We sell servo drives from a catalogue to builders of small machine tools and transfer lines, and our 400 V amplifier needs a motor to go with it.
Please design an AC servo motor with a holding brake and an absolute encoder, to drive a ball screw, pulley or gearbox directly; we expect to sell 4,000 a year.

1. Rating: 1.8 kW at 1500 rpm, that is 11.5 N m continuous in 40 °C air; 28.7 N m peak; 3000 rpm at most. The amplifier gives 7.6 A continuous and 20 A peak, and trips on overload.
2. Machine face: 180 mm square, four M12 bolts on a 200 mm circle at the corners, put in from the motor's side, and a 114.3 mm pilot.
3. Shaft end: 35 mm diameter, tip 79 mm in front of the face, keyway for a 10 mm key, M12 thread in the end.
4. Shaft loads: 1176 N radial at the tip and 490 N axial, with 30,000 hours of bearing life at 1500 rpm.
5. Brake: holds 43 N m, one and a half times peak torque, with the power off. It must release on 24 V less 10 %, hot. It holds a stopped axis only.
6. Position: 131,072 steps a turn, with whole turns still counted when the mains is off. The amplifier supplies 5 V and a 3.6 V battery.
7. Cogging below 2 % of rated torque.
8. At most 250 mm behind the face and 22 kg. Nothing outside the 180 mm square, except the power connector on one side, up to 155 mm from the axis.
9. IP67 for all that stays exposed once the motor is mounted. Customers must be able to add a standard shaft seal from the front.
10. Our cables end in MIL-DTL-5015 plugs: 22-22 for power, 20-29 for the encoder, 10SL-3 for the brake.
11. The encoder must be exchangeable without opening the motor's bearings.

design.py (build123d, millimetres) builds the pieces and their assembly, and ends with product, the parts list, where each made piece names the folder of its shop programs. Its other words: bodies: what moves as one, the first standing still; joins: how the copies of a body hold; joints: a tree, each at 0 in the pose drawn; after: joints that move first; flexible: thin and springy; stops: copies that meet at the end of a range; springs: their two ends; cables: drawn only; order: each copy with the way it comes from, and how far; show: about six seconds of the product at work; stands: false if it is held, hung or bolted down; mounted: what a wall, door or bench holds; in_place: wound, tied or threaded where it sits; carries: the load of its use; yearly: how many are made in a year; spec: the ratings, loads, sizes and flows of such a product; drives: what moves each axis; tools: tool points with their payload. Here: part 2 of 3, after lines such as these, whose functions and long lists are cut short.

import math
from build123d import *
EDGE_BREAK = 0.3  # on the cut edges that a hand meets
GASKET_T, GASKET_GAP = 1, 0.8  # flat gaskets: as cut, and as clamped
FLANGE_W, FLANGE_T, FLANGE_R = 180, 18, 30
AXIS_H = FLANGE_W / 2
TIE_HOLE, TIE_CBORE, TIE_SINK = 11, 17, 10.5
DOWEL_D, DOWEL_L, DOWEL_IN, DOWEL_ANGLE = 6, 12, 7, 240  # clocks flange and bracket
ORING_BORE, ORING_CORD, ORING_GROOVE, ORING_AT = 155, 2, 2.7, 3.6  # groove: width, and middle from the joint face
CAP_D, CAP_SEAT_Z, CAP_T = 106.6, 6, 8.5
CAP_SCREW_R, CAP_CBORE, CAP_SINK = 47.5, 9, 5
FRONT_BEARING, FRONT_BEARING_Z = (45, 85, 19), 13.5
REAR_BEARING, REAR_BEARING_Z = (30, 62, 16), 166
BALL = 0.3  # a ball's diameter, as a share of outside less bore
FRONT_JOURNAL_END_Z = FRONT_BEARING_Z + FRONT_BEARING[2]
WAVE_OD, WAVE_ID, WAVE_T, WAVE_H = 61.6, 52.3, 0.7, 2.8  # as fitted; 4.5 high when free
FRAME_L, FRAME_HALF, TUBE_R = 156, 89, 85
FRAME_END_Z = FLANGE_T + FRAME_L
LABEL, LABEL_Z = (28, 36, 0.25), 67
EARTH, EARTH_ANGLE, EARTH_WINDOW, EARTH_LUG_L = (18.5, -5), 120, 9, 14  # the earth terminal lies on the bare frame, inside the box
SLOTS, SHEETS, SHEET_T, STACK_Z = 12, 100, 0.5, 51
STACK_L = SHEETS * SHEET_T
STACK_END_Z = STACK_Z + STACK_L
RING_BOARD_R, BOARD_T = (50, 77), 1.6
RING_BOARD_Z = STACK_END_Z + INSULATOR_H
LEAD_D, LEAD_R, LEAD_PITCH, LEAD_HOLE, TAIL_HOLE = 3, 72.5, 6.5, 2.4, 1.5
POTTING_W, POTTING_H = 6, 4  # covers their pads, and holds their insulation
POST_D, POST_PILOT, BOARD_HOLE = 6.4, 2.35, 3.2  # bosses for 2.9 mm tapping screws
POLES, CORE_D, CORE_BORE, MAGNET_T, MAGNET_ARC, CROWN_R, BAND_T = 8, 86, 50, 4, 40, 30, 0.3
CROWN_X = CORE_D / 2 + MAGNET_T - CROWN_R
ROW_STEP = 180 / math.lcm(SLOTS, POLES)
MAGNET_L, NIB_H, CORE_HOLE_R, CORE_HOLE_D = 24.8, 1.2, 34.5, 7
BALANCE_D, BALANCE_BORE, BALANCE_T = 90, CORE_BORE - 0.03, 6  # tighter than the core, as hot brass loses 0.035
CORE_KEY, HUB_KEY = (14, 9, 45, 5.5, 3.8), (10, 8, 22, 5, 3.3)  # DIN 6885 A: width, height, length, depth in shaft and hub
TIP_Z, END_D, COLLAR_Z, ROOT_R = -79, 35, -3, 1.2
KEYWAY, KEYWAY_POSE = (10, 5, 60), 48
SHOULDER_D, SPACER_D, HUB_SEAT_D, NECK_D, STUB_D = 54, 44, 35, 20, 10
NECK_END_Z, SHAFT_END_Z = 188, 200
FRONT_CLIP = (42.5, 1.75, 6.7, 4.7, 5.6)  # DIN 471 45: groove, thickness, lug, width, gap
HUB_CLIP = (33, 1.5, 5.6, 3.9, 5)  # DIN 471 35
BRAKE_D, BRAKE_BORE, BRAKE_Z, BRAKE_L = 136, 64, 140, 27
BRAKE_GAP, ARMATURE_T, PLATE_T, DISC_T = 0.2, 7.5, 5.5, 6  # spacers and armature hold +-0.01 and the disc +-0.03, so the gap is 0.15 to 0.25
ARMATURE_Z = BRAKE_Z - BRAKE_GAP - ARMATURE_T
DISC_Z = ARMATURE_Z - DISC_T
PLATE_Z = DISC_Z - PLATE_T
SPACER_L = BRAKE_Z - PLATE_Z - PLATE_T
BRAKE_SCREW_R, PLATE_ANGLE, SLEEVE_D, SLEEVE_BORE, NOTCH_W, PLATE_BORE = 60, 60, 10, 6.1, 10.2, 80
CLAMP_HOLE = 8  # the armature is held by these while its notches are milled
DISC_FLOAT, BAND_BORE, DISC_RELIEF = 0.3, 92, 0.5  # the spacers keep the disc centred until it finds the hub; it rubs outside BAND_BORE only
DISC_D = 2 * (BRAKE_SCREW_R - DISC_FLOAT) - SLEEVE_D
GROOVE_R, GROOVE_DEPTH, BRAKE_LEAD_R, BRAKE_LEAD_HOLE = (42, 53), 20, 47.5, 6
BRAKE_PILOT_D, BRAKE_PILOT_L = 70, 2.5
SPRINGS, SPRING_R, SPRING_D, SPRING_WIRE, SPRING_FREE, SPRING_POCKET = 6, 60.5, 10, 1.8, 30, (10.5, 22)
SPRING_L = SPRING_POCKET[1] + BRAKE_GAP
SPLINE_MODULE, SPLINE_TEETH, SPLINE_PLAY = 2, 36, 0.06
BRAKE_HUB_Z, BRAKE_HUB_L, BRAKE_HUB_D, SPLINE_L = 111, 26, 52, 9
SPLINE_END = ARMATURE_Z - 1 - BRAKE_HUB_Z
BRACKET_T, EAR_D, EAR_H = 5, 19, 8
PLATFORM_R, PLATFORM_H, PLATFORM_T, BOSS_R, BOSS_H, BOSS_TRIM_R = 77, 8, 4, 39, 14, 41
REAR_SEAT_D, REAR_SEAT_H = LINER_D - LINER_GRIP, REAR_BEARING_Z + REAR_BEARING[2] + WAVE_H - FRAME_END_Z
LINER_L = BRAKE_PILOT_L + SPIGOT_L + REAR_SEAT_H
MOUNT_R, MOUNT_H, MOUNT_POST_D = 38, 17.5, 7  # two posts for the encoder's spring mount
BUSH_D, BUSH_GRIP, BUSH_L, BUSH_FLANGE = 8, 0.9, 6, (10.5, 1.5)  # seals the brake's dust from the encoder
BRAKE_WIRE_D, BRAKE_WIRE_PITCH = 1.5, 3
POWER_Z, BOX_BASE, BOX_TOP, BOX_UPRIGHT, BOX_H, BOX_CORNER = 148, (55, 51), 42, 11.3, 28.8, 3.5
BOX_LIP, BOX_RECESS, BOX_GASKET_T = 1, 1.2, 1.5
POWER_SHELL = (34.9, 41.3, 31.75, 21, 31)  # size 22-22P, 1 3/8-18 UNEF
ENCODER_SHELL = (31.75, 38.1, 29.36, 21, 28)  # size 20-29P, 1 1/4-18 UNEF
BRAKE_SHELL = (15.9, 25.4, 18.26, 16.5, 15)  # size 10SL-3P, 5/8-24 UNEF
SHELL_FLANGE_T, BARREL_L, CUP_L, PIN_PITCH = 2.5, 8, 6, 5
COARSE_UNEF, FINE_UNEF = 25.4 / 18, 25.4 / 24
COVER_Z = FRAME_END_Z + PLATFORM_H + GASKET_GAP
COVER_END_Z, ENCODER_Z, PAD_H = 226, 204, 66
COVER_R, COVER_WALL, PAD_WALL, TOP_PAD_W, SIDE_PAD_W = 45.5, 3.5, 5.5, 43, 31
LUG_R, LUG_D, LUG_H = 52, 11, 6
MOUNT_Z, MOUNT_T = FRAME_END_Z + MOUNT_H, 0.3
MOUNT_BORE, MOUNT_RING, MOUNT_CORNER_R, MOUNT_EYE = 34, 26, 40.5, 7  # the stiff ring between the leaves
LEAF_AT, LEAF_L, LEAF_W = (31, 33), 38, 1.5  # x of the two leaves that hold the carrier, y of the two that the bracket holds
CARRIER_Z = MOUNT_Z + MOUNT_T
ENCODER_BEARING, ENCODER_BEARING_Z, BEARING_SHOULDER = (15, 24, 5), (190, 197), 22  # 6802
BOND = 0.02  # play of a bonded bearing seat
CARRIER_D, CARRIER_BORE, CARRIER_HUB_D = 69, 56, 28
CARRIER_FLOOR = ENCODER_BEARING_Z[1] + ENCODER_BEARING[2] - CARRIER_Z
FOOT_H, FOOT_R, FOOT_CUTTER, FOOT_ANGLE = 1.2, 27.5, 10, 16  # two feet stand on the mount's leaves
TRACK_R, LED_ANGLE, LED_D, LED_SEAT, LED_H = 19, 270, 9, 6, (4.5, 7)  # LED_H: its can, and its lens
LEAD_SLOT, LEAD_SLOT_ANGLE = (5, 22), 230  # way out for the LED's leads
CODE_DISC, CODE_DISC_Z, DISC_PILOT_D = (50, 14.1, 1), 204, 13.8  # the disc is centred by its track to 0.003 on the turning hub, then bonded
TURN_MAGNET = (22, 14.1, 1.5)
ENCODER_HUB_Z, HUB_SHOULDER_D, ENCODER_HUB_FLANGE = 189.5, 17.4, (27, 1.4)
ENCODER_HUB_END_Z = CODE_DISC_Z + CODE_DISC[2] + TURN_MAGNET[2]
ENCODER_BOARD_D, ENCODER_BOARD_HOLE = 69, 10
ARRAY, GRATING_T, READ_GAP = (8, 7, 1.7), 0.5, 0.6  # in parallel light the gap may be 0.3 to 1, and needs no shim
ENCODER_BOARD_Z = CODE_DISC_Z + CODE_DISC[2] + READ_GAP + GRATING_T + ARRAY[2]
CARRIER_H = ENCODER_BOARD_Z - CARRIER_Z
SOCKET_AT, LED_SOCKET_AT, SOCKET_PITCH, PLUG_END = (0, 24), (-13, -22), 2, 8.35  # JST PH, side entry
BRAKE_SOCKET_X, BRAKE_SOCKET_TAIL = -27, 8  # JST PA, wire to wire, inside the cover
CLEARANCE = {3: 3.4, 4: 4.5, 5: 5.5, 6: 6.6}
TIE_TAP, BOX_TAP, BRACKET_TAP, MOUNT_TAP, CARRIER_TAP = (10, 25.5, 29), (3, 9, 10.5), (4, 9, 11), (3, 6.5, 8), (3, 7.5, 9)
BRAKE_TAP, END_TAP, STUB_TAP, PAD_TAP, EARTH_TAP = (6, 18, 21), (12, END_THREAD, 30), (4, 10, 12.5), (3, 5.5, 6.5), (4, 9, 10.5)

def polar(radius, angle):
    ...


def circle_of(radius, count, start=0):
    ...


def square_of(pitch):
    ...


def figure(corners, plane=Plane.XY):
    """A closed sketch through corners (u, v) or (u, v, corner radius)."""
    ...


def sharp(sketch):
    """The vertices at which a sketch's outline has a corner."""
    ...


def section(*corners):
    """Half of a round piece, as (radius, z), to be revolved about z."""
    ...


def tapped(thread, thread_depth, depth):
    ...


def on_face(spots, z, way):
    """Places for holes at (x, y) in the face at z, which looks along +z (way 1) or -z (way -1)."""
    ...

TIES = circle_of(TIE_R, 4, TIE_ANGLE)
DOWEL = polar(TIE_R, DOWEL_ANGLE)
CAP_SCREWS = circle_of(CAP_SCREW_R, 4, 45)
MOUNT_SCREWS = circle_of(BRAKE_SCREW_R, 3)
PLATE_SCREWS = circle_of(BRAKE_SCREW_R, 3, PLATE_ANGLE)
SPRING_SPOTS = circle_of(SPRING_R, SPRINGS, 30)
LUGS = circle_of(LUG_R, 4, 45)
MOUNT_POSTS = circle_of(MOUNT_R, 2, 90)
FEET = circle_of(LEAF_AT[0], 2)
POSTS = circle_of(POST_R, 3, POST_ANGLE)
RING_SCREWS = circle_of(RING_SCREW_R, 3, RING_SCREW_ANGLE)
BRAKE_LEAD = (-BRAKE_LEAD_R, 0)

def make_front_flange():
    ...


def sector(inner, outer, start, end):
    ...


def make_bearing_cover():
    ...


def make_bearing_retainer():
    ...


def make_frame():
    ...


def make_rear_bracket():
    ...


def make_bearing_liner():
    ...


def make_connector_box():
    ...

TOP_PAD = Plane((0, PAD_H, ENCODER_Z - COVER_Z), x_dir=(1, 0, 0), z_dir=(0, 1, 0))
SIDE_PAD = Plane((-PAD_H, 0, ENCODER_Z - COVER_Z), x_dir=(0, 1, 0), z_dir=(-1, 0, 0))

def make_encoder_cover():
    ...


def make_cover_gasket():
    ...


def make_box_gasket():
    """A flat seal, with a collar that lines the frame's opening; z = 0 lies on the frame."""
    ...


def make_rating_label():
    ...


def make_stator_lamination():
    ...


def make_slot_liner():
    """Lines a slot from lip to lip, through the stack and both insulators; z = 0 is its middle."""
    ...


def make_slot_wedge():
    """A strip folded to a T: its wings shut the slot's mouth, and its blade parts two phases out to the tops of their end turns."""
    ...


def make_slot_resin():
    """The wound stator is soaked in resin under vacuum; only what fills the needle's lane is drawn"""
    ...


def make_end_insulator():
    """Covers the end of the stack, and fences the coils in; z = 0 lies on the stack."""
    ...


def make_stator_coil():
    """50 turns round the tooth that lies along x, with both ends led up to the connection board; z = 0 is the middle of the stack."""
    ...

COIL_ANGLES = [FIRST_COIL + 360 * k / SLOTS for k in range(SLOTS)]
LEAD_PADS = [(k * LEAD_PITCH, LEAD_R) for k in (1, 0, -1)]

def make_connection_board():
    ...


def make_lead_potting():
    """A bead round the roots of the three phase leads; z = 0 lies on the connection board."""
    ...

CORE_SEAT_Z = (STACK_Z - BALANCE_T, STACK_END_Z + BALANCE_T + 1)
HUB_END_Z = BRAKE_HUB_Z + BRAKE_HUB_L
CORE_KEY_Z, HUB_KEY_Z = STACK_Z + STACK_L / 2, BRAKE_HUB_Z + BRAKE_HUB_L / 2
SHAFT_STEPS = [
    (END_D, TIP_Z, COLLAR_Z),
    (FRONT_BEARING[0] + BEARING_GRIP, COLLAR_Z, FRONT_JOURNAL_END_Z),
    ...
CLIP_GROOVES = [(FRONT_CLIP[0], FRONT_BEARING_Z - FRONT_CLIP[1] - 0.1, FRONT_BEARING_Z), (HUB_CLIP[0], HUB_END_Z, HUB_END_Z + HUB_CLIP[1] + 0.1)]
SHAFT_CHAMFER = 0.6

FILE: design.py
# Each keyway: width, start, end, its floor from the axis
KEYWAYS = [(KEYWAY[0], TIP_Z - KEYWAY[0], TIP_Z + KEYWAY[2], END_D / 2 - KEYWAY[1]),
           (CORE_KEY[0], CORE_KEY_Z - CORE_KEY[2] / 2, CORE_KEY_Z + CORE_KEY[2] / 2, CORE_BORE / 2 - CORE_KEY[3]),
           (HUB_KEY[0], HUB_KEY_Z - HUB_KEY[2] / 2, HUB_KEY_Z + HUB_KEY[2] / 2, HUB_SEAT_D / 2 - HUB_KEY[3])]


def shaft_line():
    """The shaft's outline as (radius, z); each step has a lead-in on the side that its parts come from."""
    line = []
    for d, start, end in SHAFT_STEPS:
        r, c = d / 2, SHAFT_CHAMFER
        line += [(r - c, start), (r, start + c)] if start < FRONT_JOURNAL_END_Z else [(r, start)]
        line += [(r, end - c), (r - c, end)] if end > CORE_SEAT_Z[0] else [(r, end, ROOT_R)] if end == COLLAR_Z else [(r, end)]
    return line


def make_shaft():
    with BuildPart() as shaft:
        revolve(section((0, TIP_Z), *shaft_line(), (0, SHAFT_END_Z)), Axis.Z)
        for d, start, end in CLIP_GROOVES:
            revolve(section((d / 2, start), (SHOULDER_D, start), (SHOULDER_D, end), (d / 2, end)), Axis.Z, mode=Mode.SUBTRACT)
        for width, start, end, floor in KEYWAYS:
            with BuildSketch(Plane.YZ.offset(floor)):
                with Locations((0, (start + end) / 2)):
                    SlotOverall(end - start, width, rotation=90)
            extrude(amount=SHOULDER_D, mode=Mode.SUBTRACT)
        # the output keyway's edges are broken
        lip = shaft.edges().filter_by_position(Axis.Z, TIP_Z + 2 * SHAFT_CHAMFER, TIP_Z + KEYWAY[2])
        chamfer([edge for edge in lip if (edge @ 0.5).X > END_D / 2 - 1 and edge.bounding_box().max.Z < COLLAR_Z - 2 * ROOT_R], EDGE_BREAK)
        for z, way, tap in ((TIP_Z, -1, END_TAP), (SHAFT_END_Z, 1, STUB_TAP)):
            with on_face([(0, 0)], z, way):
                add(tapped(*tap), mode=Mode.SUBTRACT)
            # the 60 degree centres that it is ground on
            revolve(section((0, z), (tap[0] / 2 + 0.5, z), (0, z - way * (tap[0] / 2 + 0.5) * math.sqrt(3))), Axis.Z, mode=Mode.SUBTRACT)
    return shaft.part


def rotor_blank():
    """The nibs stand half a step off the keyway, and the rear half of the stack is turned over."""
    nib = 360 / POLES - MAGNET_ARC - 0.6  # between the magnets, to place them
    with BuildSketch() as blank:
        Circle(CORE_D / 2)
        with PolarLocations(0, POLES, 180 / POLES + ROW_STEP / 2):
            add(sector(CORE_D / 2 - 1, CORE_D / 2 + NIB_H, -nib / 2, nib / 2))
        Circle(CORE_BORE / 2, mode=Mode.SUBTRACT)
        RectangleRounded(CORE_BORE / 2 + CORE_KEY[4], CORE_KEY[0] + 0.1, 0.4, align=(Align.MIN, Align.CENTER), mode=Mode.SUBTRACT)
        with PolarLocations(CORE_HOLE_R, POLES):
            Circle(CORE_HOLE_D / 2, mode=Mode.SUBTRACT)
    return blank.sketch


def make_rotor_lamination():
    with BuildPart() as sheet:
        extrude(rotor_blank(), SHEET_T)
    return sheet.part


def make_magnet():
    with BuildPart() as magnet:
        with BuildSketch():
            add(sector(CORE_D / 2 + 0.05, CORE_D, -MAGNET_ARC / 2, MAGNET_ARC / 2))
            with Locations((CROWN_X, 0)):
                Circle(CROWN_R, mode=Mode.INTERSECT)
        extrude(amount=MAGNET_L)
    return magnet.part


def make_ring(outside, bore, length, edge=0):
    with BuildPart() as ring:
        with BuildSketch():
            Circle(outside / 2)
            Circle(bore / 2, mode=Mode.SUBTRACT)
        extrude(amount=length)
        if edge:
            chamfer(ring.edges().filter_by(GeomType.CIRCLE), edge)
    return ring.part


def make_rotor_band():
    """The tape round one row: it lies on the crowns, and runs straight between them."""
    with BuildPart() as band:
        for radius, mode in ((CROWN_R + BAND_T, Mode.ADD), (CROWN_R, Mode.SUBTRACT)):
            corners = circle_of(CROWN_X + radius / math.cos(math.pi / POLES), POLES)
            extrude(figure([(*corner, radius) for corner in corners]), MAGNET_L, dir=(0, 0, 1), mode=mode)
    return band.part


def make_balance_ring():
    return make_ring(BALANCE_D, BALANCE_BORE, BALANCE_T, 0.5)


# ---------------------------------------------------------------- brake

def make_brake_body():
    """The magnet body; z = 0 is its pole face."""
    bore, rim, pilot, step = BRAKE_BORE / 2, BRAKE_D / 2, BRAKE_PILOT_D / 2, BRAKE_L - BRAKE_PILOT_L - 0.5
    with BuildPart() as body:
        revolve(section((bore + 0.5, 0), (rim - 0.5, 0), (rim, 0.5), (rim, BRAKE_L - 0.5), (rim - 0.5, BRAKE_L), (pilot + 0.5, BRAKE_L), (pilot, BRAKE_L - 0.5),
                        (pilot, step), (bore, step), (bore, 0.5)), Axis.Z)
        revolve(section((GROOVE_R[0], 0), (GROOVE_R[1], 0), (GROOVE_R[1], GROOVE_DEPTH), (GROOVE_R[0], GROOVE_DEPTH)), Axis.Z, mode=Mode.SUBTRACT)
        with on_face(SPRING_SPOTS, 0, -1):
            Hole(SPRING_POCKET[0] / 2, SPRING_POCKET[1])
        with on_face(PLATE_SCREWS, 0, -1):
            add(tapped(*BRAKE_TAP), mode=Mode.SUBTRACT)
        with on_face(MOUNT_SCREWS, BRAKE_L, 1):
            add(tapped(*BRAKE_TAP), mode=Mode.SUBTRACT)
        with Locations(BRAKE_LEAD):
            Hole(BRAKE_LEAD_HOLE / 2)
    return body.part


def make_brake_coil():
    return make_ring(2 * GROOVE_R[1] - 0.2, 2 * GROOVE_R[0] + 0.2, GROOVE_DEPTH - 1, 0.5)


def make_brake_spring():
    return make_ring(SPRING_D, SPRING_D - 2 * SPRING_WIRE, SPRING_L)


def armature_blank(notch=NOTCH_W):
    with BuildSketch() as blank:
        Circle(BRAKE_D / 2)
        with PolarLocations(BRAKE_SCREW_R + NOTCH_W, 3, PLATE_ANGLE):
            SlotCenterToCenter(2 * NOTCH_W, notch, mode=Mode.SUBTRACT)
        Circle(BRAKE_BORE / 2, mode=Mode.SUBTRACT)
        with Locations(MOUNT_SCREWS):
            Circle(CLAMP_HOLE / 2, mode=Mode.SUBTRACT)
    return blank.sketch


def make_armature():
    with BuildPart() as armature:
        extrude(armature_blank(), ARMATURE_T)
    return armature.part


def make_fixed_plate():
    with BuildPart() as plate:
        add(make_ring(BRAKE_D, PLATE_BORE, PLATE_T))
        with on_face(PLATE_SCREWS, 0, -1):
            CounterSinkHole(CLEARANCE[6] / 2, 2.24 * 6 / 2, counter_sink_angle=90)
    return plate.part


def make_brake_spacer():
    return make_ring(SLEEVE_D, SLEEVE_BORE, SPACER_L, 0.3)


def spline(play=0):
    """Involute teeth of 20 degrees; with play, the hole that slides on them."""
    pitch = SPLINE_MODULE * SPLINE_TEETH / 2
    base, tip, root = pitch * math.cos(math.radians(20)), pitch + SPLINE_MODULE + 2 * play, pitch - 1.25 * SPLINE_MODULE + 3 * play
    involute = lambda r: math.tan(math.acos(base / r)) - math.acos(base / r) if r > base else 0
    half = lambda r: math.degrees((math.pi * SPLINE_MODULE / 2 + 2 * play) / (2 * pitch) + involute(pitch) - involute(r))
    with BuildSketch() as sketch:
        with BuildLine():
            for k in range(SPLINE_TEETH):
                middle, step = 360 * k / SPLINE_TEETH, 360 / SPLINE_TEETH
                for side in (-1, 1):
                    ThreePointArc([polar(r, middle + side * half(r)) for r in (root, pitch, tip)])
                CenterArc((0, 0), tip, middle - half(tip), 2 * half(tip))
                CenterArc((0, 0), root, middle + half(root), step - 2 * half(root))
        make_face()
    return sketch.sketch


def make_brake_hub():
    with BuildPart() as hub:
        with BuildSketch():
            add(spline())
            Circle(HUB_SEAT_D / 2, mode=Mode.SUBTRACT)
            Rectangle(HUB_SEAT_D / 2 + HUB_KEY[4], HUB_KEY[0], align=(Align.MIN, Align.CENTER), mode=Mode.SUBTRACT)
        extrude(amount=BRAKE_HUB_L)
        revolve(section(*brake_hub_line()), Axis.Z, mode=Mode.INTERSECT)
    return hub.part


def brake_hub_line():
    """The hub's turned blank, with lead-ins for shaft and disc."""
    bore, tip, length = HUB_SEAT_D / 2, SPLINE_MODULE * (SPLINE_TEETH + 2) / 2, BRAKE_HUB_L
    neck, start, end = BRAKE_HUB_D / 2, SPLINE_END - SPLINE_L, SPLINE_END
    return [(bore + 0.5, 0), (neck - 0.5, 0), (neck, 0.5), (neck, start), (tip - 1, start), (tip, start + 1), (tip, end - 1), (tip - 1, end), (neck, end),
            (neck, length - 0.5), (neck - 0.5, length), (bore + 0.5, length), (bore, length - 0.5), (bore, 0.5)]


def disc_moulding(spare=0):
    """One piece of friction compound, with a raised band on each side."""
    bore, band, rim, middle = SPLINE_MODULE * (SPLINE_TEETH - 3) / 2, BAND_BORE / 2, DISC_D / 2, DISC_T / 2
    side = [(bore + 0.1, DISC_RELIEF), (band - 1, DISC_RELIEF), (band, 0), *([(band + 2 * spare, -spare)] if spare else []), (rim - 0.06, -spare)]
    with BuildPart() as disc:
        revolve(section((bore, middle), *side, (rim, middle), *[(radius, DISC_T - z) for radius, z in reversed(side)]), Axis.Z)
    return disc.part


def make_brake_disc():
    with BuildPart() as disc:
        add(disc_moulding())
        extrude(spline(SPLINE_PLAY), DISC_T, dir=(0, 0, 1), mode=Mode.SUBTRACT)
    return disc.part


# ---------------------------------------------------------------- encoder

def encoder_hub_line():
    """From the socket's floor round to the screw hole, as (radius, z)."""
    floor, stop, seat, end = (z - ENCODER_HUB_Z for z in (SHAFT_END_Z, CARRIER_Z + CARRIER_FLOOR, CODE_DISC_Z, ENCODER_HUB_END_Z))
    bore, sleeve, shoulder, flange, pilot, hole = (d / 2 for d in (STUB_D, ENCODER_BEARING[0] - BOND, HUB_SHOULDER_D, ENCODER_HUB_FLANGE[0], DISC_PILOT_D, CLEARANCE[4]))
    under = seat - ENCODER_HUB_FLANGE[1]
    return [(hole, floor), (bore, floor), (bore, 0.4), (bore + 0.4, 0), (sleeve - 0.4, 0), (sleeve, 0.4), (sleeve, stop), (shoulder, stop), (shoulder, under), (flange, under),
            (flange, seat), (pilot, seat), (pilot, end - 0.3), (pilot - 0.3, end), (hole, end)]


def make_encoder_hub():
    with BuildPart() as hub:
        revolve(section(*encoder_hub_line()), Axis.Z)
    return hub.part


def make_code_disc():
    return make_ring(*CODE_DISC)


def make_turn_magnet():
    return make_ring(*TURN_MAGNET)


def carrier_line():
    """From the front bearing's shoulder round the outside and back to it, as (radius, z); z = 0 lies on the spring mount."""
    front, rear = (z - CARRIER_Z for z in ENCODER_BEARING_Z)
    seat, shoulder, hub, rim, well = (d / 2 for d in (ENCODER_BEARING[1] + BOND, BEARING_SHOULDER, CARRIER_HUB_D, CARRIER_D, CARRIER_BORE))
    stop = front + ENCODER_BEARING[2]
    return [(shoulder, stop), (seat, stop), (seat, front + 0.3), (seat + 0.3, front), (hub, front), (hub, FOOT_H), (FOOT_R, FOOT_H), (FOOT_R, 0), (rim, 0),
            (rim, CARRIER_H), (well, CARRIER_H), (well, CARRIER_FLOOR), (seat + 0.3, CARRIER_FLOOR), (seat, CARRIER_FLOOR - 0.3), (seat, rear), (shoulder, rear)]


FOOT_PATH_R = CARRIER_D / 2 + 0.3 - FOOT_CUTTER / 2
LED_AT = polar(TRACK_R, LED_ANGLE)
LEAD_WAY = Pos(*LED_AT) * Rot(0, 0, LEAD_SLOT_ANGLE)


def make_encoder_carrier():
    """A cup that holds both bearings and the LED; the board lies on its rim and shuts the disc in."""
    led_floor = CARRIER_FLOOR - LED_SEAT
    with BuildPart() as carrier:
        revolve(section(*carrier_line()), Axis.Z)
        with BuildSketch():
            for start in (FOOT_ANGLE, 180 + FOOT_ANGLE):
                add(sector(FOOT_PATH_R - FOOT_CUTTER / 2, FOOT_PATH_R + FOOT_CUTTER / 2, start, start + 180 - 2 * FOOT_ANGLE))
            for start in (FOOT_ANGLE, -FOOT_ANGLE):
                with PolarLocations(FOOT_PATH_R, 2, start):
                    Circle(FOOT_CUTTER / 2)
        extrude(amount=FOOT_H, mode=Mode.SUBTRACT)
        with on_face([LED_AT], CARRIER_FLOOR, 1):
            Hole(LED_D / 2 + 0.05, LED_SEAT)
        with BuildSketch():
            with Locations(LEAD_WAY * Pos(LEAD_SLOT[1] / 2, 0)):
                SlotCenterToCenter(*LEAD_SLOT[::-1])
        extrude(amount=led_floor + 0.3, mode=Mode.SUBTRACT)
        with on_face(FEET, 0, -1):
            add(tapped(*MOUNT_TAP), mode=Mode.SUBTRACT)
        with on_face(POSTS, CARRIER_H, 1):
            add(tapped(*CARRIER_TAP), mode=Mode.SUBTRACT)
    return carrier.part


def mount_blank():
    """Four leaves round a stiff ring: stiff against turning, 210 N/mm across the axis and 4 N/mm along it."""
    x, y = LEAF_AT
    with BuildSketch() as blank:
        Rectangle(2 * x + LEAF_W, 2 * y + LEAF_W)
        Circle(MOUNT_CORNER_R, mode=Mode.INTERSECT)
        for leaf, angle in ((x, 0), (y, 90)):
            with PolarLocations((MOUNT_RING + leaf - LEAF_W / 2) / 2, 2, angle):
                RectangleRounded(leaf - LEAF_W / 2 - MOUNT_RING, LEAF_L, 1.5, mode=Mode.SUBTRACT)
        with Locations(FEET + MOUNT_POSTS):
            Circle(MOUNT_EYE / 2)
        with PolarLocations((y + MOUNT_R) / 2, 2, 90):
            Rectangle(MOUNT_R - y, MOUNT_EYE)
        Circle(BOSS_TRIM_R, mode=Mode.INTERSECT)
        fillet(sharp(blank.sketch_local), 1)
        Circle(MOUNT_BORE / 2, mode=Mode.SUBTRACT)
        with Locations(FEET + MOUNT_POSTS):
            Circle(CLEARANCE[3] / 2, mode=Mode.SUBTRACT)
    return blank.sketch


def make_spring_mount():
    with BuildPart() as mount:
        extrude(mount_blank(), MOUNT_T)
    return mount.part


def make_encoder_board():
    with BuildPart() as board:
        with BuildSketch():
            Circle(ENCODER_BOARD_D / 2)
            Circle(ENCODER_BOARD_HOLE / 2, mode=Mode.SUBTRACT)
            with Locations(POSTS):
                Circle(BOARD_HOLE / 2, mode=Mode.SUBTRACT)
        extrude(amount=BOARD_T)
    return board.part


def make_block(across, along, height):
    with BuildPart() as block:
        Box(across, along, height, align=(Align.CENTER, Align.CENTER, Align.MIN))
    return block.part


def make_led():
    with BuildPart() as led:
        can, top = LED_H
        with BuildSketch(Plane.XZ):
            with BuildLine():
                Polyline((0, top), (0, 0), (LED_D / 2, 0), (LED_D / 2, can))
                TangentArc((0, top), (LED_D / 2, can), tangent=(1, 0))
            make_face()
        revolve(axis=Axis.Z)
        with BuildSketch():
            with Locations((0, -1.25), (0, 1.25)):
                Rectangle(0.5, 0.5)
        extrude(amount=-2)
    return led.part


def make_socket(ways, tail=0):
    """JST PH side-entry header: its pins stand on y = 0, and its mouth looks along +y. With a tail, a housing for crimped pins."""
    width = SOCKET_PITCH * (ways - 1) + 3.9
    with BuildPart() as socket:
        with Locations((0, 0.25 - tail, 0)):
            Box(width, 6 + tail, 4.8, align=(Align.CENTER, Align.MIN, Align.MIN))
        with Locations((0, 1.5, 0.5)):
            Box(width - 1, 6, 3.7, align=(Align.CENTER, Align.MIN, Align.MIN), mode=Mode.SUBTRACT)
        with Locations((0, 3, 4)):
            Box(1.2, 6, 1, align=(Align.CENTER, Align.MIN, Align.MIN), mode=Mode.SUBTRACT)  # keyway
    return socket.part


def make_plug(ways):
    width = SOCKET_PITCH * (ways - 1) + 2.8
    with BuildPart() as plug:
        with Locations((0, 1.5, 0.55)):
            Box(width, PLUG_END - 1.5, 3.6, align=(Align.CENTER, Align.MIN, Align.MIN))
        with Locations((0, 3.5, 4)):
            Box(1.1, PLUG_END - 3.5, 0.8, align=(Align.CENTER, Align.MIN, Align.MIN))  # key
    return plug.part


# ---------------------------------------------------------------- standard parts

POWER_PINS = square_of(2 * PIN_PITCH)
ENCODER_PINS = circle_of(9.5, 11, 90) + circle_of(4.5, 5, 90) + [(0, 0)]
BRAKE_PINS = circle_of(2.9, 3, 90)


def make_receptacle(shell, pins, pin_d):
    """z = 0 is the underside of the flange; the solder cups point down."""
    thread, flange, pitch, height, barrel = shell
    mouth, insert, start = thread / 2 - 2.2, height - 15, SHELL_FLANGE_T + 2.3
    step = FINE_UNEF if shell == BRAKE_SHELL else COARSE_UNEF
    turns = [(thread / 2 - depth * step, start + (k + along) * step)  # the coupling thread, as rings
             for k in range(int((height - start - 1) / step)) for depth, along in ((0, 0.25), (0.55, 0.625), (0, 1))]
    with BuildPart() as receptacle:
        with BuildSketch():
            RectangleRounded(flange, flange, (flange - pitch) / 2 - 0.5)
            with Locations(square_of(pitch)):
                Circle(3.2 / 2, mode=Mode.SUBTRACT)
        extrude(amount=SHELL_FLANGE_T)
        revolve(section((0, -BARREL_L), (barrel / 2, -BARREL_L), (barrel / 2, 0), (thread / 2 - 0.8, 0), (thread / 2 - 0.8, SHELL_FLANGE_T + 1.5), (thread / 2, start), *turns,
                        (thread / 2, height - 0.8), (thread / 2 - 0.8, height), (mouth, height), (mouth, insert), (0, insert)), Axis.Z)
        with Locations((0, mouth, insert)):
            Box(2.4, 2.4, height - insert - 1, align=(Align.CENTER, Align.CENTER, Align.MIN))  # polarising key
        with BuildSketch(Plane.XY.offset(-BARREL_L - CUP_L)):
            with Locations(pins):
                Circle(pin_d / 2)
        extrude(amount=BARREL_L + CUP_L + height - 1.5)
    return receptacle.part


def make_receptacle_gasket(shell):
    _, flange, pitch, _, barrel = shell
    with BuildPart() as gasket:
        with BuildSketch():
            RectangleRounded(flange, flange, (flange - pitch) / 2 - 0.5)
            Circle(barrel / 2 + 0.2, mode=Mode.SUBTRACT)
            with Locations(square_of(pitch)):
                Circle(3.2 / 2, mode=Mode.SUBTRACT)
        extrude(amount=GASKET_T)
    return gasket.part


def make_inner_race(bore, outside, width):
    with BuildPart() as race:
        add(make_ring(bore + BALL * (outside - bore), bore, width, min(0.6, width / 20)))
        with Locations((0, 0, width / 2)):
            Torus((outside + bore) / 4, BALL * (outside - bore) / 2 + 0.1, mode=Mode.SUBTRACT)
    return race.part


def make_outer_race(bore, outside, width):
    """The outer ring, with both seals and the caged row of balls."""
    ball = BALL * (outside - bore)
    seal, lip, r = (bore + ball) / 2 + 0.1, (outside - ball) / 2, outside / 2
    edge = min(0.6, width / 20)
    side = [(lip, 3 * edge), (seal, 3 * edge), (seal, edge), (lip, edge), (lip, 0), (r - edge, 0), (r, edge)]
    with BuildPart() as race:
        revolve(section(*side, *[(radius, width - z) for radius, z in reversed(side)]), Axis.Z)
        with Locations((0, 0, width / 2)):
            Torus((outside + bore) / 4, ball / 2)
    return race.part


def make_circlip(groove, thickness, lug, width, gap):
    inner, across = groove / 2, gap / 2 + 2.5
    down = math.sqrt((inner + lug - 2.5) ** 2 - across**2)
    with BuildPart() as clip:
        with BuildSketch():
            with Locations((0, 0.2 * width)):
                Circle(inner + 0.8 * width)
            with Locations((-across, -0.6 * inner), (across, -0.6 * inner)):
                Rectangle(5, inner + lug, align=(Align.CENTER, Align.MAX))
            Circle(inner + lug, mode=Mode.INTERSECT)
            Circle(inner, mode=Mode.SUBTRACT)
            Rectangle(gap, inner + 2 * lug, align=(Align.CENTER, Align.MAX), mode=Mode.SUBTRACT)
            with Locations((-across, -down), (across, -down)):
                Circle(2.5 / 2, mode=Mode.SUBTRACT)
        extrude(amount=thickness)
    return clip.part


def make_wave_washer():
    wave = (WAVE_H - WAVE_T) / 2
    rims = [Edge.make_spline([(*polar(d / 2, a), wave + wave * math.cos(math.radians(3 * a))) for a in range(0, 360, 10)], periodic=True) for d in (WAVE_ID, WAVE_OD)]
    with BuildPart() as washer:
        extrude(Face.make_surface_from_curves(*rims), WAVE_T, dir=(0, 0, 1))
    return washer.part

def make_key(width, height, length, *_):
    with BuildPart() as key:
        with BuildSketch():
            SlotOverall(length, width)
        extrude(amount=height)
        chamfer(key.edges().group_by(Axis.Z)[0] + key.edges().group_by(Axis.Z)[-1], 0.5)
    return key.part


def make_o_ring():
    with BuildPart() as ring:
        Torus((ORING_BORE + ORING_CORD) / 2, ORING_CORD / 2)
    return ring.part


def make_lead_bush():
    """A rubber plug that is squeezed in its hole and on both wires; z = 0 is the underside of the flange."""
    shank, flange, top = (BUSH_D + BUSH_GRIP) / 2, BUSH_FLANGE[0] / 2, BUSH_FLANGE[1]
    with BuildPart() as bush:
        revolve(section((0, -BUSH_L), (shank - 0.8, -BUSH_L), (shank, 1.5 - BUSH_L), (shank, 0), (flange, 0), (flange, top, 0.6), (0, top)), Axis.Z)
        with Locations(circle_of(BRAKE_WIRE_PITCH / 2, 2, 90)):
            Hole(BRAKE_WIRE_D / 2)
    return bush.part


def make_spring_washer():
    """DIN 127 B for M4, pressed flat."""
    with BuildPart() as washer:
        add(make_ring(7.6, 4.4, 0.9))
        Box(7.6, 0.3, 2, align=(Align.MIN, Align.CENTER, Align.CENTER), mode=Mode.SUBTRACT)
    return washer.part


def make_dowel():
    with BuildPart() as dowel:
        Cylinder(DOWEL_D / 2, DOWEL_L, align=(Align.CENTER, Align.CENTER, Align.MIN))
        chamfer(dowel.edges().filter_by(GeomType.CIRCLE), 0.5)
    return dowel.part


def make_earth_lug():
    with BuildPart() as lug:
        with BuildSketch():
            Circle(4)
            Rectangle(7, 4.2, align=(Align.MIN, Align.CENTER))
            Circle(4.3 / 2, mode=Mode.SUBTRACT)
        extrude(amount=1.6)
        with BuildSketch(Plane.YZ.offset(6.5)):
            with Locations((0, 2.1)):
                Circle(4.2 / 2)
        extrude(amount=EARTH_LUG_L - 6.5)
    return lug.part


def make_cap_screw(d, length):
    head, key = {3: (5.5, 2.5), 4: (7, 3), 5: (8.5, 4), 6: (10, 5), 10: (16, 8)}[d]
    tip = min(0.6, 0.12 * d)
    with BuildPart() as screw:
        revolve(section((0, -length), (d / 2 - tip, -length), (d / 2, tip - length), (d / 2, 0), (head / 2, 0), (head / 2, 0.9 * d), (head / 2 - 0.09 * d, d), (0, d)), Axis.Z)
        with BuildSketch(Plane.XY.offset(d)):
            RegularPolygon(key / 2, 6, major_radius=False)
        extrude(amount=-0.55 * d, mode=Mode.SUBTRACT)
    return screw.part


def make_countersunk_screw(d, length):
    with BuildPart() as screw:
        revolve(section((0, -length), (d / 2 - 0.6, -length), (d / 2, 0.6 - length), (d / 2, -0.62 * d), (1.12 * d, 0), (0, 0)), Axis.Z)
        with BuildSketch():
            RegularPolygon(d / 3, 6, major_radius=False)
        extrude(amount=-0.44 * d, mode=Mode.SUBTRACT)
    return screw.part


def make_pan_screw(d, length, point=0.36):
    head, height = 2.6 + d, 2.4
    with BuildPart() as screw:
        revolve(section((0, -length), (d / 2 - min(point, 0.4 * d), -length), (d / 2, point - length), (d / 2, 0), (head / 2, 0), (head / 2, height, 1.3), (0, height)), Axis.Z)
        with BuildSketch(Plane.XY.offset(height)):
            Rectangle(d, 0.7)
            Rectangle(0.7, d)
        extrude(amount=-1.4, mode=Mode.SUBTRACT)
    return screw.part


# ---------------------------------------------------------------- places

MOTOR = Plane((0, 0, AXIS_H), x_dir=(-1, 0, 0), z_dir=(0, 1, 0)).location
ROTOR = MOTOR * Rot(0, 0, KEYWAY_POSE)
FLIP = Rot(0, 180, 0)
UPRIGHT = Rot(-90, 0, 0)
SQUEEZE = (GASKET_GAP - GASKET_T) / 2
BOX = MOTOR * Pos(0, FRAME_HALF, POWER_Z) * UPRIGHT
POWER = BOX * Pos(0, 0, BOX_H + GASKET_GAP)
SIGNAL = MOTOR * Pos(0, 0, COVER_Z) * TOP_PAD.location * Pos(0, 0, GASKET_GAP)
RELEASE = MOTOR * Pos(0, 0, COVER_Z) * SIDE_PAD.location * Pos(0, 0, GASKET_GAP)
SOCKET = MOTOR * Pos(*SOCKET_AT, ENCODER_BOARD_Z + BOARD_T)
LED_SOCKET = MOTOR * Pos(*LED_SOCKET_AT, ENCODER_BOARD_Z + BOARD_T) * Rot(0, 0, 180)
LED = MOTOR * Pos(0, 0, CARRIER_Z + CARRIER_FLOOR - LED_SEAT) * LEAD_WAY
BRAKE_SOCKET = MOTOR * Pos(BRAKE_SOCKET_X, 0, COVER_END_Z - COVER_WALL) * Rot(0, 0, -90) * FLIP
EARTH_LUG = BOX * Pos(*EARTH) * Rot(0, 0, EARTH_ANGLE)
ROWS = [(STACK_Z, ROW_STEP / 2), (STACK_END_Z - MAGNET_L, -ROW_STEP / 2)]


def at(z, spot=(0, 0)):
    return MOTOR * Pos(*spot, z)


def on_rotor(z, angle=0):
    return ROTOR * Pos(0, 0, z) * Rot(0, 0, angle)


def in_keyway(keyway):
    _, start, end, floor = keyway
    return ROTOR * Pos(floor, 0, (start + end) / 2) * Rot(0, 90, 0)


if __name__ == "__main__":
    stator_sheet, rotor_sheet, magnet = make_stator_lamination(), make_rotor_lamination(), make_magnet()
    liner, wedge, resin, insulator, coil = make_slot_liner(), make_slot_wedge(), make_slot_resin(), make_end_insulator(), make_stator_coil()
    band, balance_ring, spring, spacer = make_rotor_band(), make_balance_ring(), make_brake_spring(), make_brake_spacer()
    small_inner, small_outer, leaf_screw = make_inner_race(*ENCODER_BEARING), make_outer_race(*ENCODER_BEARING), make_cap_screw(3, 6)
    slots = [at(STACK_Z + STACK_L / 2) * Rot(0, 0, angle + 180 / SLOTS) for angle in COIL_ANGLES]
    o_ring, dowel, sealing_ring = make_o_ring(), make_dowel(), make_ring(9.9, 6.2, 1)
    tie_screw, cap_screw, mount_screw, cover_screw = make_cap_screw(10, 30), make_cap_screw(5, 35), make_cap_screw(6, 25), make_cap_screw(4, 14)
    plate_screw, board_screw = make_countersunk_screw(6, 35), make_pan_screw(2.9, 9.5, 2.3)
    box_screw, small_screw = make_cap_screw(3, 40), make_pan_screw(3, 8)
    assembly = Compound(children=[
        at(FLANGE_T) * make_frame(),  # Frame-1
        at(0) * make_front_flange(),  # Front flange-1
        at(CAP_SEAT_Z) * make_bearing_cover(),  # Bearing cover-1
        at(FRONT_JOURNAL_END_Z) * make_bearing_retainer(),  # Bearing retainer-1
        at(FRAME_END_Z) * make_rear_bracket(),  # Rear bracket-1
        at(FRAME_END_Z + REAR_SEAT_H - LINER_L) * make_bearing_liner(),  # Bearing liner-1
        *[at(TIE_SINK, spot) * FLIP * tie_screw for spot in TIES],  # Frame screw
        *[at(FRAME_END_Z + EAR_H, spot) * tie_screw for spot in TIES],  # Frame screw
        *[at(CAP_SEAT_Z - CAP_T + CAP_SINK, spot) * FLIP * cap_screw for spot in CAP_SCREWS],  # Retainer screw
        *[at(z, DOWEL) * dowel for z in (FLANGE_T + DOWEL_IN - DOWEL_L, FRAME_END_Z - DOWEL_IN)],  # Dowel
        *[at(z) * o_ring for z in (FLANGE_T + ORING_AT, FRAME_END_Z - ORING_AT)],  # O-ring
        at(LABEL_Z, (0, FRAME_HALF)) * UPRIGHT * make_rating_label(),  # Rating label-1
        *[at(STACK_Z + k * SHEET_T) * stator_sheet for k in range(SHEETS)],  # Stator lamination
        *[place * liner for place in slots],  # Slot liner
        *[place * wedge for place in slots],  # Slot wedge
        *[place * resin for place in slots],  # Slot resin
        at(STACK_Z) * FLIP * insulator,  # End insulator-1
        at(STACK_END_Z) * insulator,  # End insulator-2
        *[at(STACK_Z + STACK_L / 2) * Rot(0, 0, angle) * coil for angle in COIL_ANGLES],  # Stator coil
        at(RING_BOARD_Z) * make_connection_board(),  # Connection board-1
        *[at(RING_BOARD_Z + BOARD_T, spot) * board_screw for spot in RING_SCREWS],  # Board screw
        at(RING_BOARD_Z + BOARD_T) * make_lead_potting(),  # Lead potting-1
        on_rotor(0) * make_shaft(),  # Shaft-1
        *[on_rotor(STACK_Z + k * SHEET_T) * rotor_sheet for k in range(SHEETS // 2)],  # Rotor lamination
        *[on_rotor(STACK_Z + (k + 1) * SHEET_T, 180) * FLIP * rotor_sheet for k in range(SHEETS // 2, SHEETS)],  # Rotor lamination
        in_keyway(KEYWAYS[1]) * make_key(*CORE_KEY),  # Core key-1
        *[on_rotor(z, turn + 360 * k / POLES) * magnet for z, turn in ROWS for k in range(POLES)],  # Magnet
        *[on_rotor(z, turn) * band for z, turn in ROWS],  # Rotor band
        *[on_rotor(z) * balance_ring for z in (STACK_Z - BALANCE_T, STACK_END_Z)],  # Balance ring
        on_rotor(FRONT_BEARING_Z) * make_inner_race(*FRONT_BEARING),  # Front bearing inner ring-1
        at(FRONT_BEARING_Z) * make_outer_race(*FRONT_BEARING),  # Front bearing outer ring-1
        on_rotor(FRONT_BEARING_Z - FRONT_CLIP[1]) * make_circlip(*FRONT_CLIP),  # Bearing circlip-1
        on_rotor(REAR_BEARING_Z) * make_inner_race(*REAR_BEARING),  # Rear bearing inner ring-1
        at(REAR_BEARING_Z) * make_outer_race(*REAR_BEARING),  # Rear bearing outer ring-1
        at(REAR_BEARING_Z + REAR_BEARING[2]) * make_wave_washer(),  # Wave washer-1
        in_keyway(KEYWAYS[2]) * make_key(*HUB_KEY),  # Hub key-1
        on_rotor(BRAKE_HUB_Z) * make_brake_hub(),  # Brake hub-1
        on_rotor(HUB_END_Z) * make_circlip(*HUB_CLIP),  # Hub circlip-1
        on_rotor(DISC_Z) * make_brake_disc(),  # Brake disc-1
        at(BRAKE_Z) * make_brake_body(),  # Brake body-1
        at(BRAKE_Z + 1) * make_brake_coil(),  # Brake coil-1
        *[at(BRAKE_Z - BRAKE_GAP, spot) * spring for spot in SPRING_SPOTS],  # Brake spring
        at(ARMATURE_Z) * make_armature(),  # Armature-1
        *[at(PLATE_Z + PLATE_T, spot) * spacer for spot in PLATE_SCREWS],  # Brake spacer
        at(PLATE_Z) * make_fixed_plate(),  # Fixed plate-1
        *[at(PLATE_Z, spot) * FLIP * plate_screw for spot in PLATE_SCREWS],  # Plate screw
        *[at(FRAME_END_Z + PLATFORM_H, spot) * sealing_ring for spot in MOUNT_SCREWS],  # Sealing washer
        *[at(FRAME_END_Z + PLATFORM_H + 1, spot) * mount_screw for spot in MOUNT_SCREWS],  # Brake screw
        at(FRAME_END_Z + PLATFORM_H, BRAKE_LEAD) * make_lead_bush(),  # Lead bush-1
        EARTH_LUG * make_earth_lug(),  # Earth terminal-1
        EARTH_LUG * Pos(0, 0, 1.6) * make_spring_washer(),  # Earth washer-1
        EARTH_LUG * Pos(0, 0, 2.5) * make_cap_screw(4, 10),  # Earth screw-1
        BOX * Pos(0, 0, (BOX_RECESS - BOX_GASKET_T) / 2) * make_box_gasket(),  # Box gasket-1
        BOX * make_connector_box(),  # Connector box-1
        POWER * Pos(0, 0, SQUEEZE - GASKET_GAP) * make_receptacle_gasket(POWER_SHELL),  # Power receptacle gasket-1
        POWER * make_receptacle(POWER_SHELL, POWER_PINS, 3.6),  # Power receptacle-1
        *[POWER * Pos(*spot, SHELL_FLANGE_T) * box_screw for spot in square_of(POWER_SHELL[2])],  # Box screw
        at(CARRIER_Z) * make_encoder_carrier(),  # Encoder carrier-1
        at(MOUNT_Z) * make_spring_mount(),  # Spring mount-1
        *[at(MOUNT_Z, spot) * FLIP * leaf_screw for spot in FEET],  # Mount screw
        *[at(CARRIER_Z, spot) * leaf_screw for spot in MOUNT_POSTS],  # Mount screw
        *[on_rotor(z) * small_inner for z in ENCODER_BEARING_Z],  # Encoder bearing inner ring
        *[at(z) * small_outer for z in ENCODER_BEARING_Z],  # Encoder bearing outer ring
        LED * make_led(),  # Encoder LED-1
        on_rotor(ENCODER_HUB_Z) * make_encoder_hub(),  # Encoder hub-1
        on_rotor(CODE_DISC_Z) * make_code_disc(),  # Code disc-1
        on_rotor(CODE_DISC_Z + CODE_DISC[2]) * make_turn_magnet(),  # Turn magnet-1
        on_rotor(ENCODER_HUB_END_Z) * cover_screw,  # Hub screw-1
        at(ENCODER_BOARD_Z) * make_encoder_board(),  # Encoder board-1
        at(ENCODER_BOARD_Z - ARRAY[2], LED_AT) * make_block(*ARRAY),  # Photodiode array-1
        at(ENCODER_BOARD_Z - ARRAY[2] - GRATING_T, LED_AT) * make_block(*ARRAY[:2], GRATING_T),  # Grating-1
        SOCKET * make_socket(7),  # Signal socket-1
        SOCKET * make_plug(7),  # Signal plug-1
        LED_SOCKET * make_socket(2),  # LED socket-1
        LED_SOCKET * make_plug(2),  # LED plug-1
        *[at(ENCODER_BOARD_Z + BOARD_T, spot) * small_screw for spot in POSTS],  # Small screw
        at(COVER_Z + SQUEEZE - GASKET_GAP) * make_cover_gasket(),  # Cover gasket-1
        at(COVER_Z) * make_encoder_cover(),  # Encoder cover-1
        BRAKE_SOCKET * make_socket(2, BRAKE_SOCKET_TAIL),  # Brake socket-1
        BRAKE_SOCKET * make_plug(2),  # Brake plug-1
        *[at(COVER_Z + LUG_H, spot) * cover_screw for spot in LUGS],  # Cover screw
        SIGNAL * Pos(0, 0, SQUEEZE - GASKET_GAP) * make_receptacle_gasket(ENCODER_SHELL),  # Encoder receptacle gasket-1
        SIGNAL * make_receptacle(ENCODER_SHELL, ENCODER_PINS, 1.6),  # Encoder receptacle-1
        *[SIGNAL * Pos(*spot, SHELL_FLANGE_T) * small_screw for spot in square_of(ENCODER_SHELL[2])],  # Small screw
        RELEASE * Pos(0, 0, SQUEEZE - GASKET_GAP) * make_receptacle_gasket(BRAKE_SHELL),  # Brake receptacle gasket-1
        RELEASE * make_receptacle(BRAKE_SHELL, BRAKE_PINS, 1.6),  # Brake receptacle-1
        *[RELEASE * Pos(*spot, SHELL_FLANGE_T) * small_screw for spot in square_of(BRAKE_SHELL[2])],  # Small screw
    ])

FRONT, REAR, UP, FAR, NEAR = [0, -1, 0], [0, 1, 0], [0, 0, 1], [1, 0, 0], [-1, 0, 0]


def outward(angle):
    """Away from the rotor, at this angle from its keyways."""
    x, y = polar(1, KEYWAY_POSE + angle)
    return [-x, 0, y]


def point(place, x=0, y=0, z=0):
    return [round(v, 2) for v in (place * Pos(x, y, z)).position]


def copies(name, last, first=1):
    return [f"{name}-{k}" for k in range(first, last + 1)]


def put(names, way, travel, **more):
    return {"put": [names] if isinstance(names, str) else names, "from": way, "travel": travel, **more}


def lead(d, colour, *stations):
    """A wire through stations (x, y, z, direction), given about the motor's axis."""
    way = lambda x, y, z: [round(v, 3) for v in Vector(-x, z, y).normalized()]
    return {"d": d, "finish": f"{colour} plastic", "through": [["housing", point(MOTOR, x, y, z), way(*heading)] for x, y, z, heading in stations]}


def tip(place, spot):
    """The end of a receptacle's solder cup, about the motor's axis."""
    return tuple((MOTOR.inverse() * place * Pos(*spot, -BARREL_L - CUP_L)).position)


def station(place, spot, way):
    """A station given in the coordinates of another place."""
    there = lambda p: (MOTOR.inverse() * place * Pos(*p)).position
    return (*there(spot), tuple(there(way) - there((0, 0, 0))))


def phase_lead(colour, pad, pin, near, far):
    """From its hole in the board round a loop between brake and frame, up through the frame's opening, and on to its cup."""
    cup, root = tip(POWER, pin), RING_BOARD_Z + BOARD_T
    side = math.copysign(1, cup[0])
    turn, apex = (90 - side * math.degrees(arc / LEAD_R) for arc in (PHASE_LOOP_AT, PHASE_LOOP_AT + (far - near) / 2))
    away, home = ((*polar(way, turn - 90), 0) for way in (side, -side))
    return lead(LEAD_D, colour, (*pad, root, BACK), (*pad, root + POTTING_H, BACK), (*polar(LEAD_R, turn), near, away), (*polar(LEAD_R, apex), (near + far) / 2, BACK),
                (*polar(LEAD_R, turn), far, home), (cup[0], PHASE_RISE_Y, (3 * far + cup[2]) / 4, (0, cup[1] - PHASE_RISE_Y, cup[2] - far)), (*cup, OUT))


def coil_lead(side):
    """From the brake's coil through the bush, past the encoder and round a loop to its plug."""
    y, end, lane = side * BRAKE_WIRE_PITCH / 2, side * SOCKET_PITCH / 2, -BRAKE_LOOP_Y - side * SOCKET_PITCH / 2
    riser, turn, plug = -CARRIER_D / 2 - 3.5, BRAKE_LOOP_Y / 2 + end, BRAKE_SOCKET_X + PLUG_END
    return lead(BRAKE_WIRE_D, "yellow", (BRAKE_LEAD[0], y, BRAKE_Z + GROOVE_DEPTH, BACK), (BRAKE_LEAD[0], y, COVER_Z + BUSH_FLANGE[1], BACK),
                (riser + end, -BRAKE_LOOP_Y + 3, CODE_DISC_Z, BACK), (riser + end, -BRAKE_LOOP_Y + 3, BRAKE_WIRE_Z - 8, BACK), (riser + 9 + end, lane, BRAKE_WIRE_Z, RIGHT),
                (BRAKE_LOOP_X, lane, BRAKE_WIRE_Z, RIGHT), (BRAKE_LOOP_X + turn, -BRAKE_LOOP_Y / 2, BRAKE_WIRE_Z, OUT), (BRAKE_LOOP_X, end, BRAKE_WIRE_Z, LEFT), (plug, end, BRAKE_WIRE_Z, LEFT))


def brake_tail(pin):
    """From a cup of the brake's receptacle to the socket in the cover."""
    x, y, z = tip(RELEASE, pin)
    end, turn = math.copysign(SOCKET_PITCH / 2, y), 5
    return lead(BRAKE_WIRE_D, "yellow", (x, y, z, RIGHT), (x + turn, y, z + turn, BACK), (x + turn, y, BRAKE_WIRE_Z - turn, BACK), (x + 2 * turn, end, BRAKE_WIRE_Z, RIGHT),
                (BRAKE_SOCKET_X - BRAKE_SOCKET_TAIL + 0.25, end, BRAKE_WIRE_Z, RIGHT))


def signal_lead(colour, k, cup):
    """Up from the plug, round a loop behind the board, and out to its cup."""
    x, start, turn = k * SOCKET_PITCH, SOCKET_AT[1] + PLUG_END, 3.5
    high, radius, over = WIRE_Z + 2 * turn, SIGNAL_LOOP_X - 1.1 * k, 1.1 * k
    return lead(1, colour, (x, start, WIRE_Z, OUT), (x, start + turn, WIRE_Z + turn, BACK), (x, start, high, DOWN), (over, SIGNAL_LOOP_Y, high, DOWN),
                (SIGNAL_LOOP_X, SIGNAL_LOOP_Y - radius, high, RIGHT), (SIGNAL_LOOP_X + radius, SIGNAL_LOOP_Y, high, OUT), (SIGNAL_LOOP_X + radius - 2, start + 1, high, OUT),
                (SIGNAL_LOOP_X + radius - 4, start + 8 + 0.5 * k, (high + cup[2]) / 2, (-0.5, 0.5, -1)), (cup[0], cup[1] - 3, cup[2], OUT), (*cup, OUT))


def led_lead(colour, side):
    x, rim = LED_SOCKET_AT[0] + side * SOCKET_PITCH / 2, -CARRIER_D / 2
    return lead(0.8, colour, station(LED, (0.25, 1.25 * side, -1.5), RIGHT), station(LED, (LEAD_SLOT[1] - 5 - side, 1.25 * side, -1.5), RIGHT),
                (x - 0.5, rim - 0.5, CARRIER_Z + CARRIER_FLOOR - 3, BACK), (x, rim - 0.5, WIRE_Z - 4, BACK), (x, LED_SOCKET_AT[1] - PLUG_END, WIRE_Z, OUT))


# The phase leads run unbroken from the winding to the keyed power receptacle. The other receptacles get their tails on the bench, with a keyed plug or a socket.
# Loops let the power receptacle stand 30 off the box while its cups are soldered and sleeved, and the encoder cover 50 off for its two plugs
BACK, OUT, DOWN, RIGHT, LEFT = (0, 0, 1), (0, 1, 0), (0, -1, 0), (1, 0, 0), (-1, 0, 0)
EARTH_LOOP = [((-2, 14, 5), 185), ((-18, 0, 4), 270), ((-4, -9, 5), 20)]  # round the phase leads, in the box: place and heading
PHASE_LOOP_AT, PHASE_RISE_Y = 16, 84  # the loops' centres, round from the top; where the leads stand upright again
PHASE_LOOPS = [(130, 149), (133.5, 152.5), (130, 156)]  # each loop's two runs, behind the mounting face
BRAKE_LOOP_X, BRAKE_LOOP_Y, SIGNAL_LOOP_X, SIGNAL_LOOP_Y = -2, 12, 7, 20
WIRE_Z, BRAKE_WIRE_Z = ENCODER_BOARD_Z + BOARD_T + 2.3, COVER_END_Z - COVER_WALL - 2.3
phase_leads = [phase_lead(colour, pad, pin, *loop) for colour, pad, pin, loop in zip(("red", "white", "blue"), LEAD_PADS, POWER_PINS, PHASE_LOOPS)]
earth_lead = lead(LEAD_D, "green", station(EARTH_LUG, (EARTH_LUG_L, 0, 2.1), RIGHT), *[station(BOX, spot, (*polar(1, angle), 0.1)) for spot, angle in EARTH_LOOP],
                  (*tip(POWER, POWER_PINS[3]), OUT))
brake_leads = [*map(coil_lead, (-1, 1)), *map(brake_tail, BRAKE_PINS[1:])]
SIGNAL_CUPS = sorted((tip(SIGNAL, ENCODER_PINS[k]) for k in (5, 6, 12, 13, 14, 15, 16)), reverse=True)
signal_leads = [signal_lead(colour, k, cup) for k, (colour, cup) in enumerate(zip(("green", "brown", "orange", "white", "blue", "black", "red"), SIGNAL_CUPS), -3)]
led_leads = [led_lead("red", 1), led_lead("black", -1)]

STATOR_SHEETS, ROTOR_SHEETS = copies("Stator lamination", SHEETS), copies("Rotor lamination", SHEETS)
COILS, LINERS, WEDGES, RESINS = (copies(name, SLOTS) for name in ("Stator coil", "Slot liner", "Slot wedge", "Slot resin"))
MAGNETS, BANDS = copies("Magnet", 2 * POLES), copies("Rotor band", 2)
SMALL_INNER, SMALL_OUTER = copies("Encoder bearing inner ring", 2), copies("Encoder bearing outer ring", 2)
BLACK, DARK, ZINC = "#141416 paint", "blackened steel", "zinc steel"
OLIVE = {"material": "aluminium", "finish": "#4b4e3b paint"}
SEALING = {"material": "rubber NBR", "finish": "black rubber"}
BEARING_6209 = {"bought": "deep-groove ball bearing 6209-2RS C3, 45 x 85 x 19", "material": "bearing steel 100Cr6", "finish": "steel"}
BEARING_6206 = {"bought": "deep-groove ball bearing 6206-2RS C3, 30 x 62 x 16", "material": "bearing steel 100Cr6", "finish": "steel"}
BEARING_6802 = {"bought": "deep-groove ball bearing 6802-ZZ P5, 15 x 24 x 5", "material": "bearing steel 100Cr6", "finish": "steel"}
ARAMID = {"material": "aramid paper", "finish": "#e9e2c4 plastic"}

product = {
    "name": "AC servo motor 1.8 kW with holding brake and absolute encoder",
    "yearly": 4000,
    "pieces": {
        "Frame": {"folder": "frame", "material": "aluminium 6063-T6", "finish": BLACK},
        "Front flange": {"folder": "front_flange", "material": "aluminium A380", "finish": "aluminium", "inside": BLACK},
        "Bearing cover": {"folder": "bearing_cover", "material": "aluminium A380", "finish": "cast aluminium"},
        "Bearing retainer": {"folder": "bearing_retainer", "material": "structural steel S355", "finish": ZINC},
        "Rear bracket": {"folder": "rear_bracket", "material": "aluminium A380", "finish": BLACK},
        "Connector box": {"folder": "connector_box", "material": "aluminium A380", "finish": BLACK},
        "Encoder cover": {"folder": "encoder_cover", "material": "aluminium A380", "finish": BLACK},
        "Box gasket": {"folder": "box_gasket", **SEALING},
        "Cover gasket": {"folder": "cover_gasket", **SEALING},
        "Rating label": {"folder": "rating_label", "material": "PET", "finish": "white plastic"},
        "Stator lamination": {"folder": "stator_lamination", "material": "electrical steel M400-50A", "finish": "grey steel"},
        "Bearing liner": {"folder": "bearing_liner", "material": "steel C45", "finish": "steel"},
        "End insulator": {"folder": "end_insulator", "material": "PA6-GF30 V0", "finish": "#e6dfc8 plastic"},
        "Connection board": {"folder": "connection_board", "material": "FR4", "finish": "green"},
        "Shaft": {"folder": "shaft", "material": "steel C45", "finish": "steel"},
        "Rotor lamination": {"folder": "rotor_lamination", "material": "electrical steel M400-50A", "finish": "grey steel"},
        "Balance ring": {"folder": "balance_ring", "material": "brass C360", "finish": "brass"},
        "Brake body": {"folder": "brake_body", "material": "mild steel S235", "finish": ZINC},
        "Brake spring": {"folder": "brake_spring", "material": "spring steel", "finish": "steel"},
        "Armature": {"folder": "armature", "material": "mild steel S235", "finish": DARK},
        "Fixed plate": {"folder": "fixed_plate", "material": "mild steel S235", "finish": DARK},
        "Brake spacer": {"folder": "brake_spacer", "material": "stainless steel 303", "finish": "stainless steel"},
        "Brake hub": {"folder": "brake_hub", "material": "steel C45", "finish": DARK},
        "Brake disc": {"folder": "brake_disc", "material": "bakelite", "finish": "#5a4632 plastic"},  # a fibre-filled phenolic friction compound, static friction 0.4 to 0.5
        "Encoder hub": {"folder": "encoder_hub", "material": "stainless steel 303", "finish": "stainless steel"},
        "Encoder carrier": {"folder": "encoder_carrier", "material": "aluminium 6061-T6", "finish": "aluminium"},
        "Spring mount": {"folder": "spring_mount", "material": "stainless spring steel 301", "finish": "stainless steel", "flexible": True},
        "Encoder board": {"folder": "encoder_board", "material": "FR4", "finish": "green"},
        # only wire, tape, paper and resin are bought: the maker winds, folds and soaks them, and they are drawn as solids
        "Stator coil": {"bought": "enamelled copper wire 1.18 mm, grade 2, class H, 50 turns wound on the tooth", "material": "copper", "finish": "copper", "grams": 84},
        "Brake coil": {"bought": "potted brake coil 24 V 18.5 W, 31 ohms, 870 turns of 0.425 mm enamelled copper wire", "material": "copper", "finish": "copper", "grams": 360},
        "Rotor band": {"bought": "glass banding tape 0.3 mm, resin cured", "material": "glass fibre tape", "finish": "#d9cf9a plastic", "grams": 4},
        "Slot liner": {"bought": "aramid slot paper 0.25 mm, class H, 56 wide", **ARAMID, "grams": 1},
        "Slot wedge": {"bought": "aramid slot wedge and phase separator 0.5 mm, class H, folded to a T", **ARAMID, "grams": 1.7},
        "Slot resin": {"bought": "epoxy impregnating resin, class H", "material": "epoxy", "finish": "#b8651b plastic", "grams": 2.6},
        "Lead potting": {"bought": "thixotropic epoxy potting resin, class H", "material": "epoxy", "finish": "#b8651b plastic", "grams": 0.5},
        "Magnet": {"bought": "neodymium arc magnet N38SH, R43 inside, crown R30, 4 thick, 40 degrees x 24.8", "material": "neodymium magnet", "finish": "nickel", "grams": 20},
        # each bearing is one unit; its balls and cage are drawn as a ring of the outer half
        "Front bearing inner ring": {**BEARING_6209, "grams": 130},
        "Front bearing outer ring": {**BEARING_6209, "grams": 290},
        "Rear bearing inner ring": {**BEARING_6206, "grams": 60},
        "Rear bearing outer ring": {**BEARING_6206, "grams": 140},
        "Encoder bearing inner ring": {**BEARING_6802, "grams": 2.3},
        "Encoder bearing outer ring": {**BEARING_6802, "grams": 4.7},
        "Wave washer": {"bought": "wave spring washer for bearing 6206, 61.6 x 52.3 x 0.7, free height 4.5, 120 N at 2.8", "material": "spring steel", "finish": "bright steel", "grams": 4.6},
        "Bearing circlip": {"bought": "shaft circlip DIN 471 45 x 1.75, groove 42.5 x 1.85", "material": "spring steel", "finish": "blackened spring steel", "grams": 7.2, "flexible": True},
        "Hub circlip": {"bought": "shaft circlip DIN 471 35 x 1.5, groove 33 x 1.6", "material": "spring steel", "finish": "blackened spring steel", "grams": 4.1, "flexible": True},
        "Core key": {"bought": "parallel key DIN6885 A 14 x 9 x 45, steel C45", "material": "steel C45", "finish": "bright steel", "grams": 41},
        "Hub key": {"bought": "parallel key DIN6885 A 10 x 8 x 22, steel C45", "material": "steel C45", "finish": "bright steel", "grams": 12},
        "Code disc": {"bought": "absolute encoder code disc 50 x 14 x 1, chrome on glass, 17 bit", "material": "glass", "finish": "chrome", "grams": 4.5},
        "Grating": {"bought": "encoder index grating 8 x 7 x 0.5, chrome on glass", "material": "glass", "finish": "clear", "grams": 0.1},
        "Photodiode array": {"bought": "encoder photodiode array with amplifiers, 3.3 V 10 mA, 8 x 7", "material": "epoxy", "finish": "black plastic", "grams": 0.2},
        "Turn magnet": {"bought": "ring magnet 22 x 14 x 1.5, magnetised across, bonded neodymium", "material": "neodymium magnet", "finish": "black", "grams": 2},
        "Encoder LED": {"bought": "infrared point-source emitter with collimating lens, 9 mm can, parallel beam 8.5 across, 1.7 V 20 mA", "material": "glass", "finish": "clear", "grams": 0.8},
        "Brake socket": {"bought": "JST PA wire-to-wire housing PALR-02V with pins, 2 ways, 3 A", "material": "PA6", "finish": "white plastic", "grams": 0.4},
        "Brake plug": {"bought": "JST PA keyed plug PAP-02V with contacts, 3 A", "material": "PA6", "finish": "orange plastic", "grams": 0.2},
        "Signal socket": {"bought": "JST PH header S7B-PH-K, 7 ways, 2 A", "material": "PA6", "finish": "white plastic", "grams": 0.5},
        "Signal plug": {"bought": "JST PH keyed plug PHR-7 with contacts, 2 A", "material": "PA6", "finish": "orange plastic", "grams": 0.4},
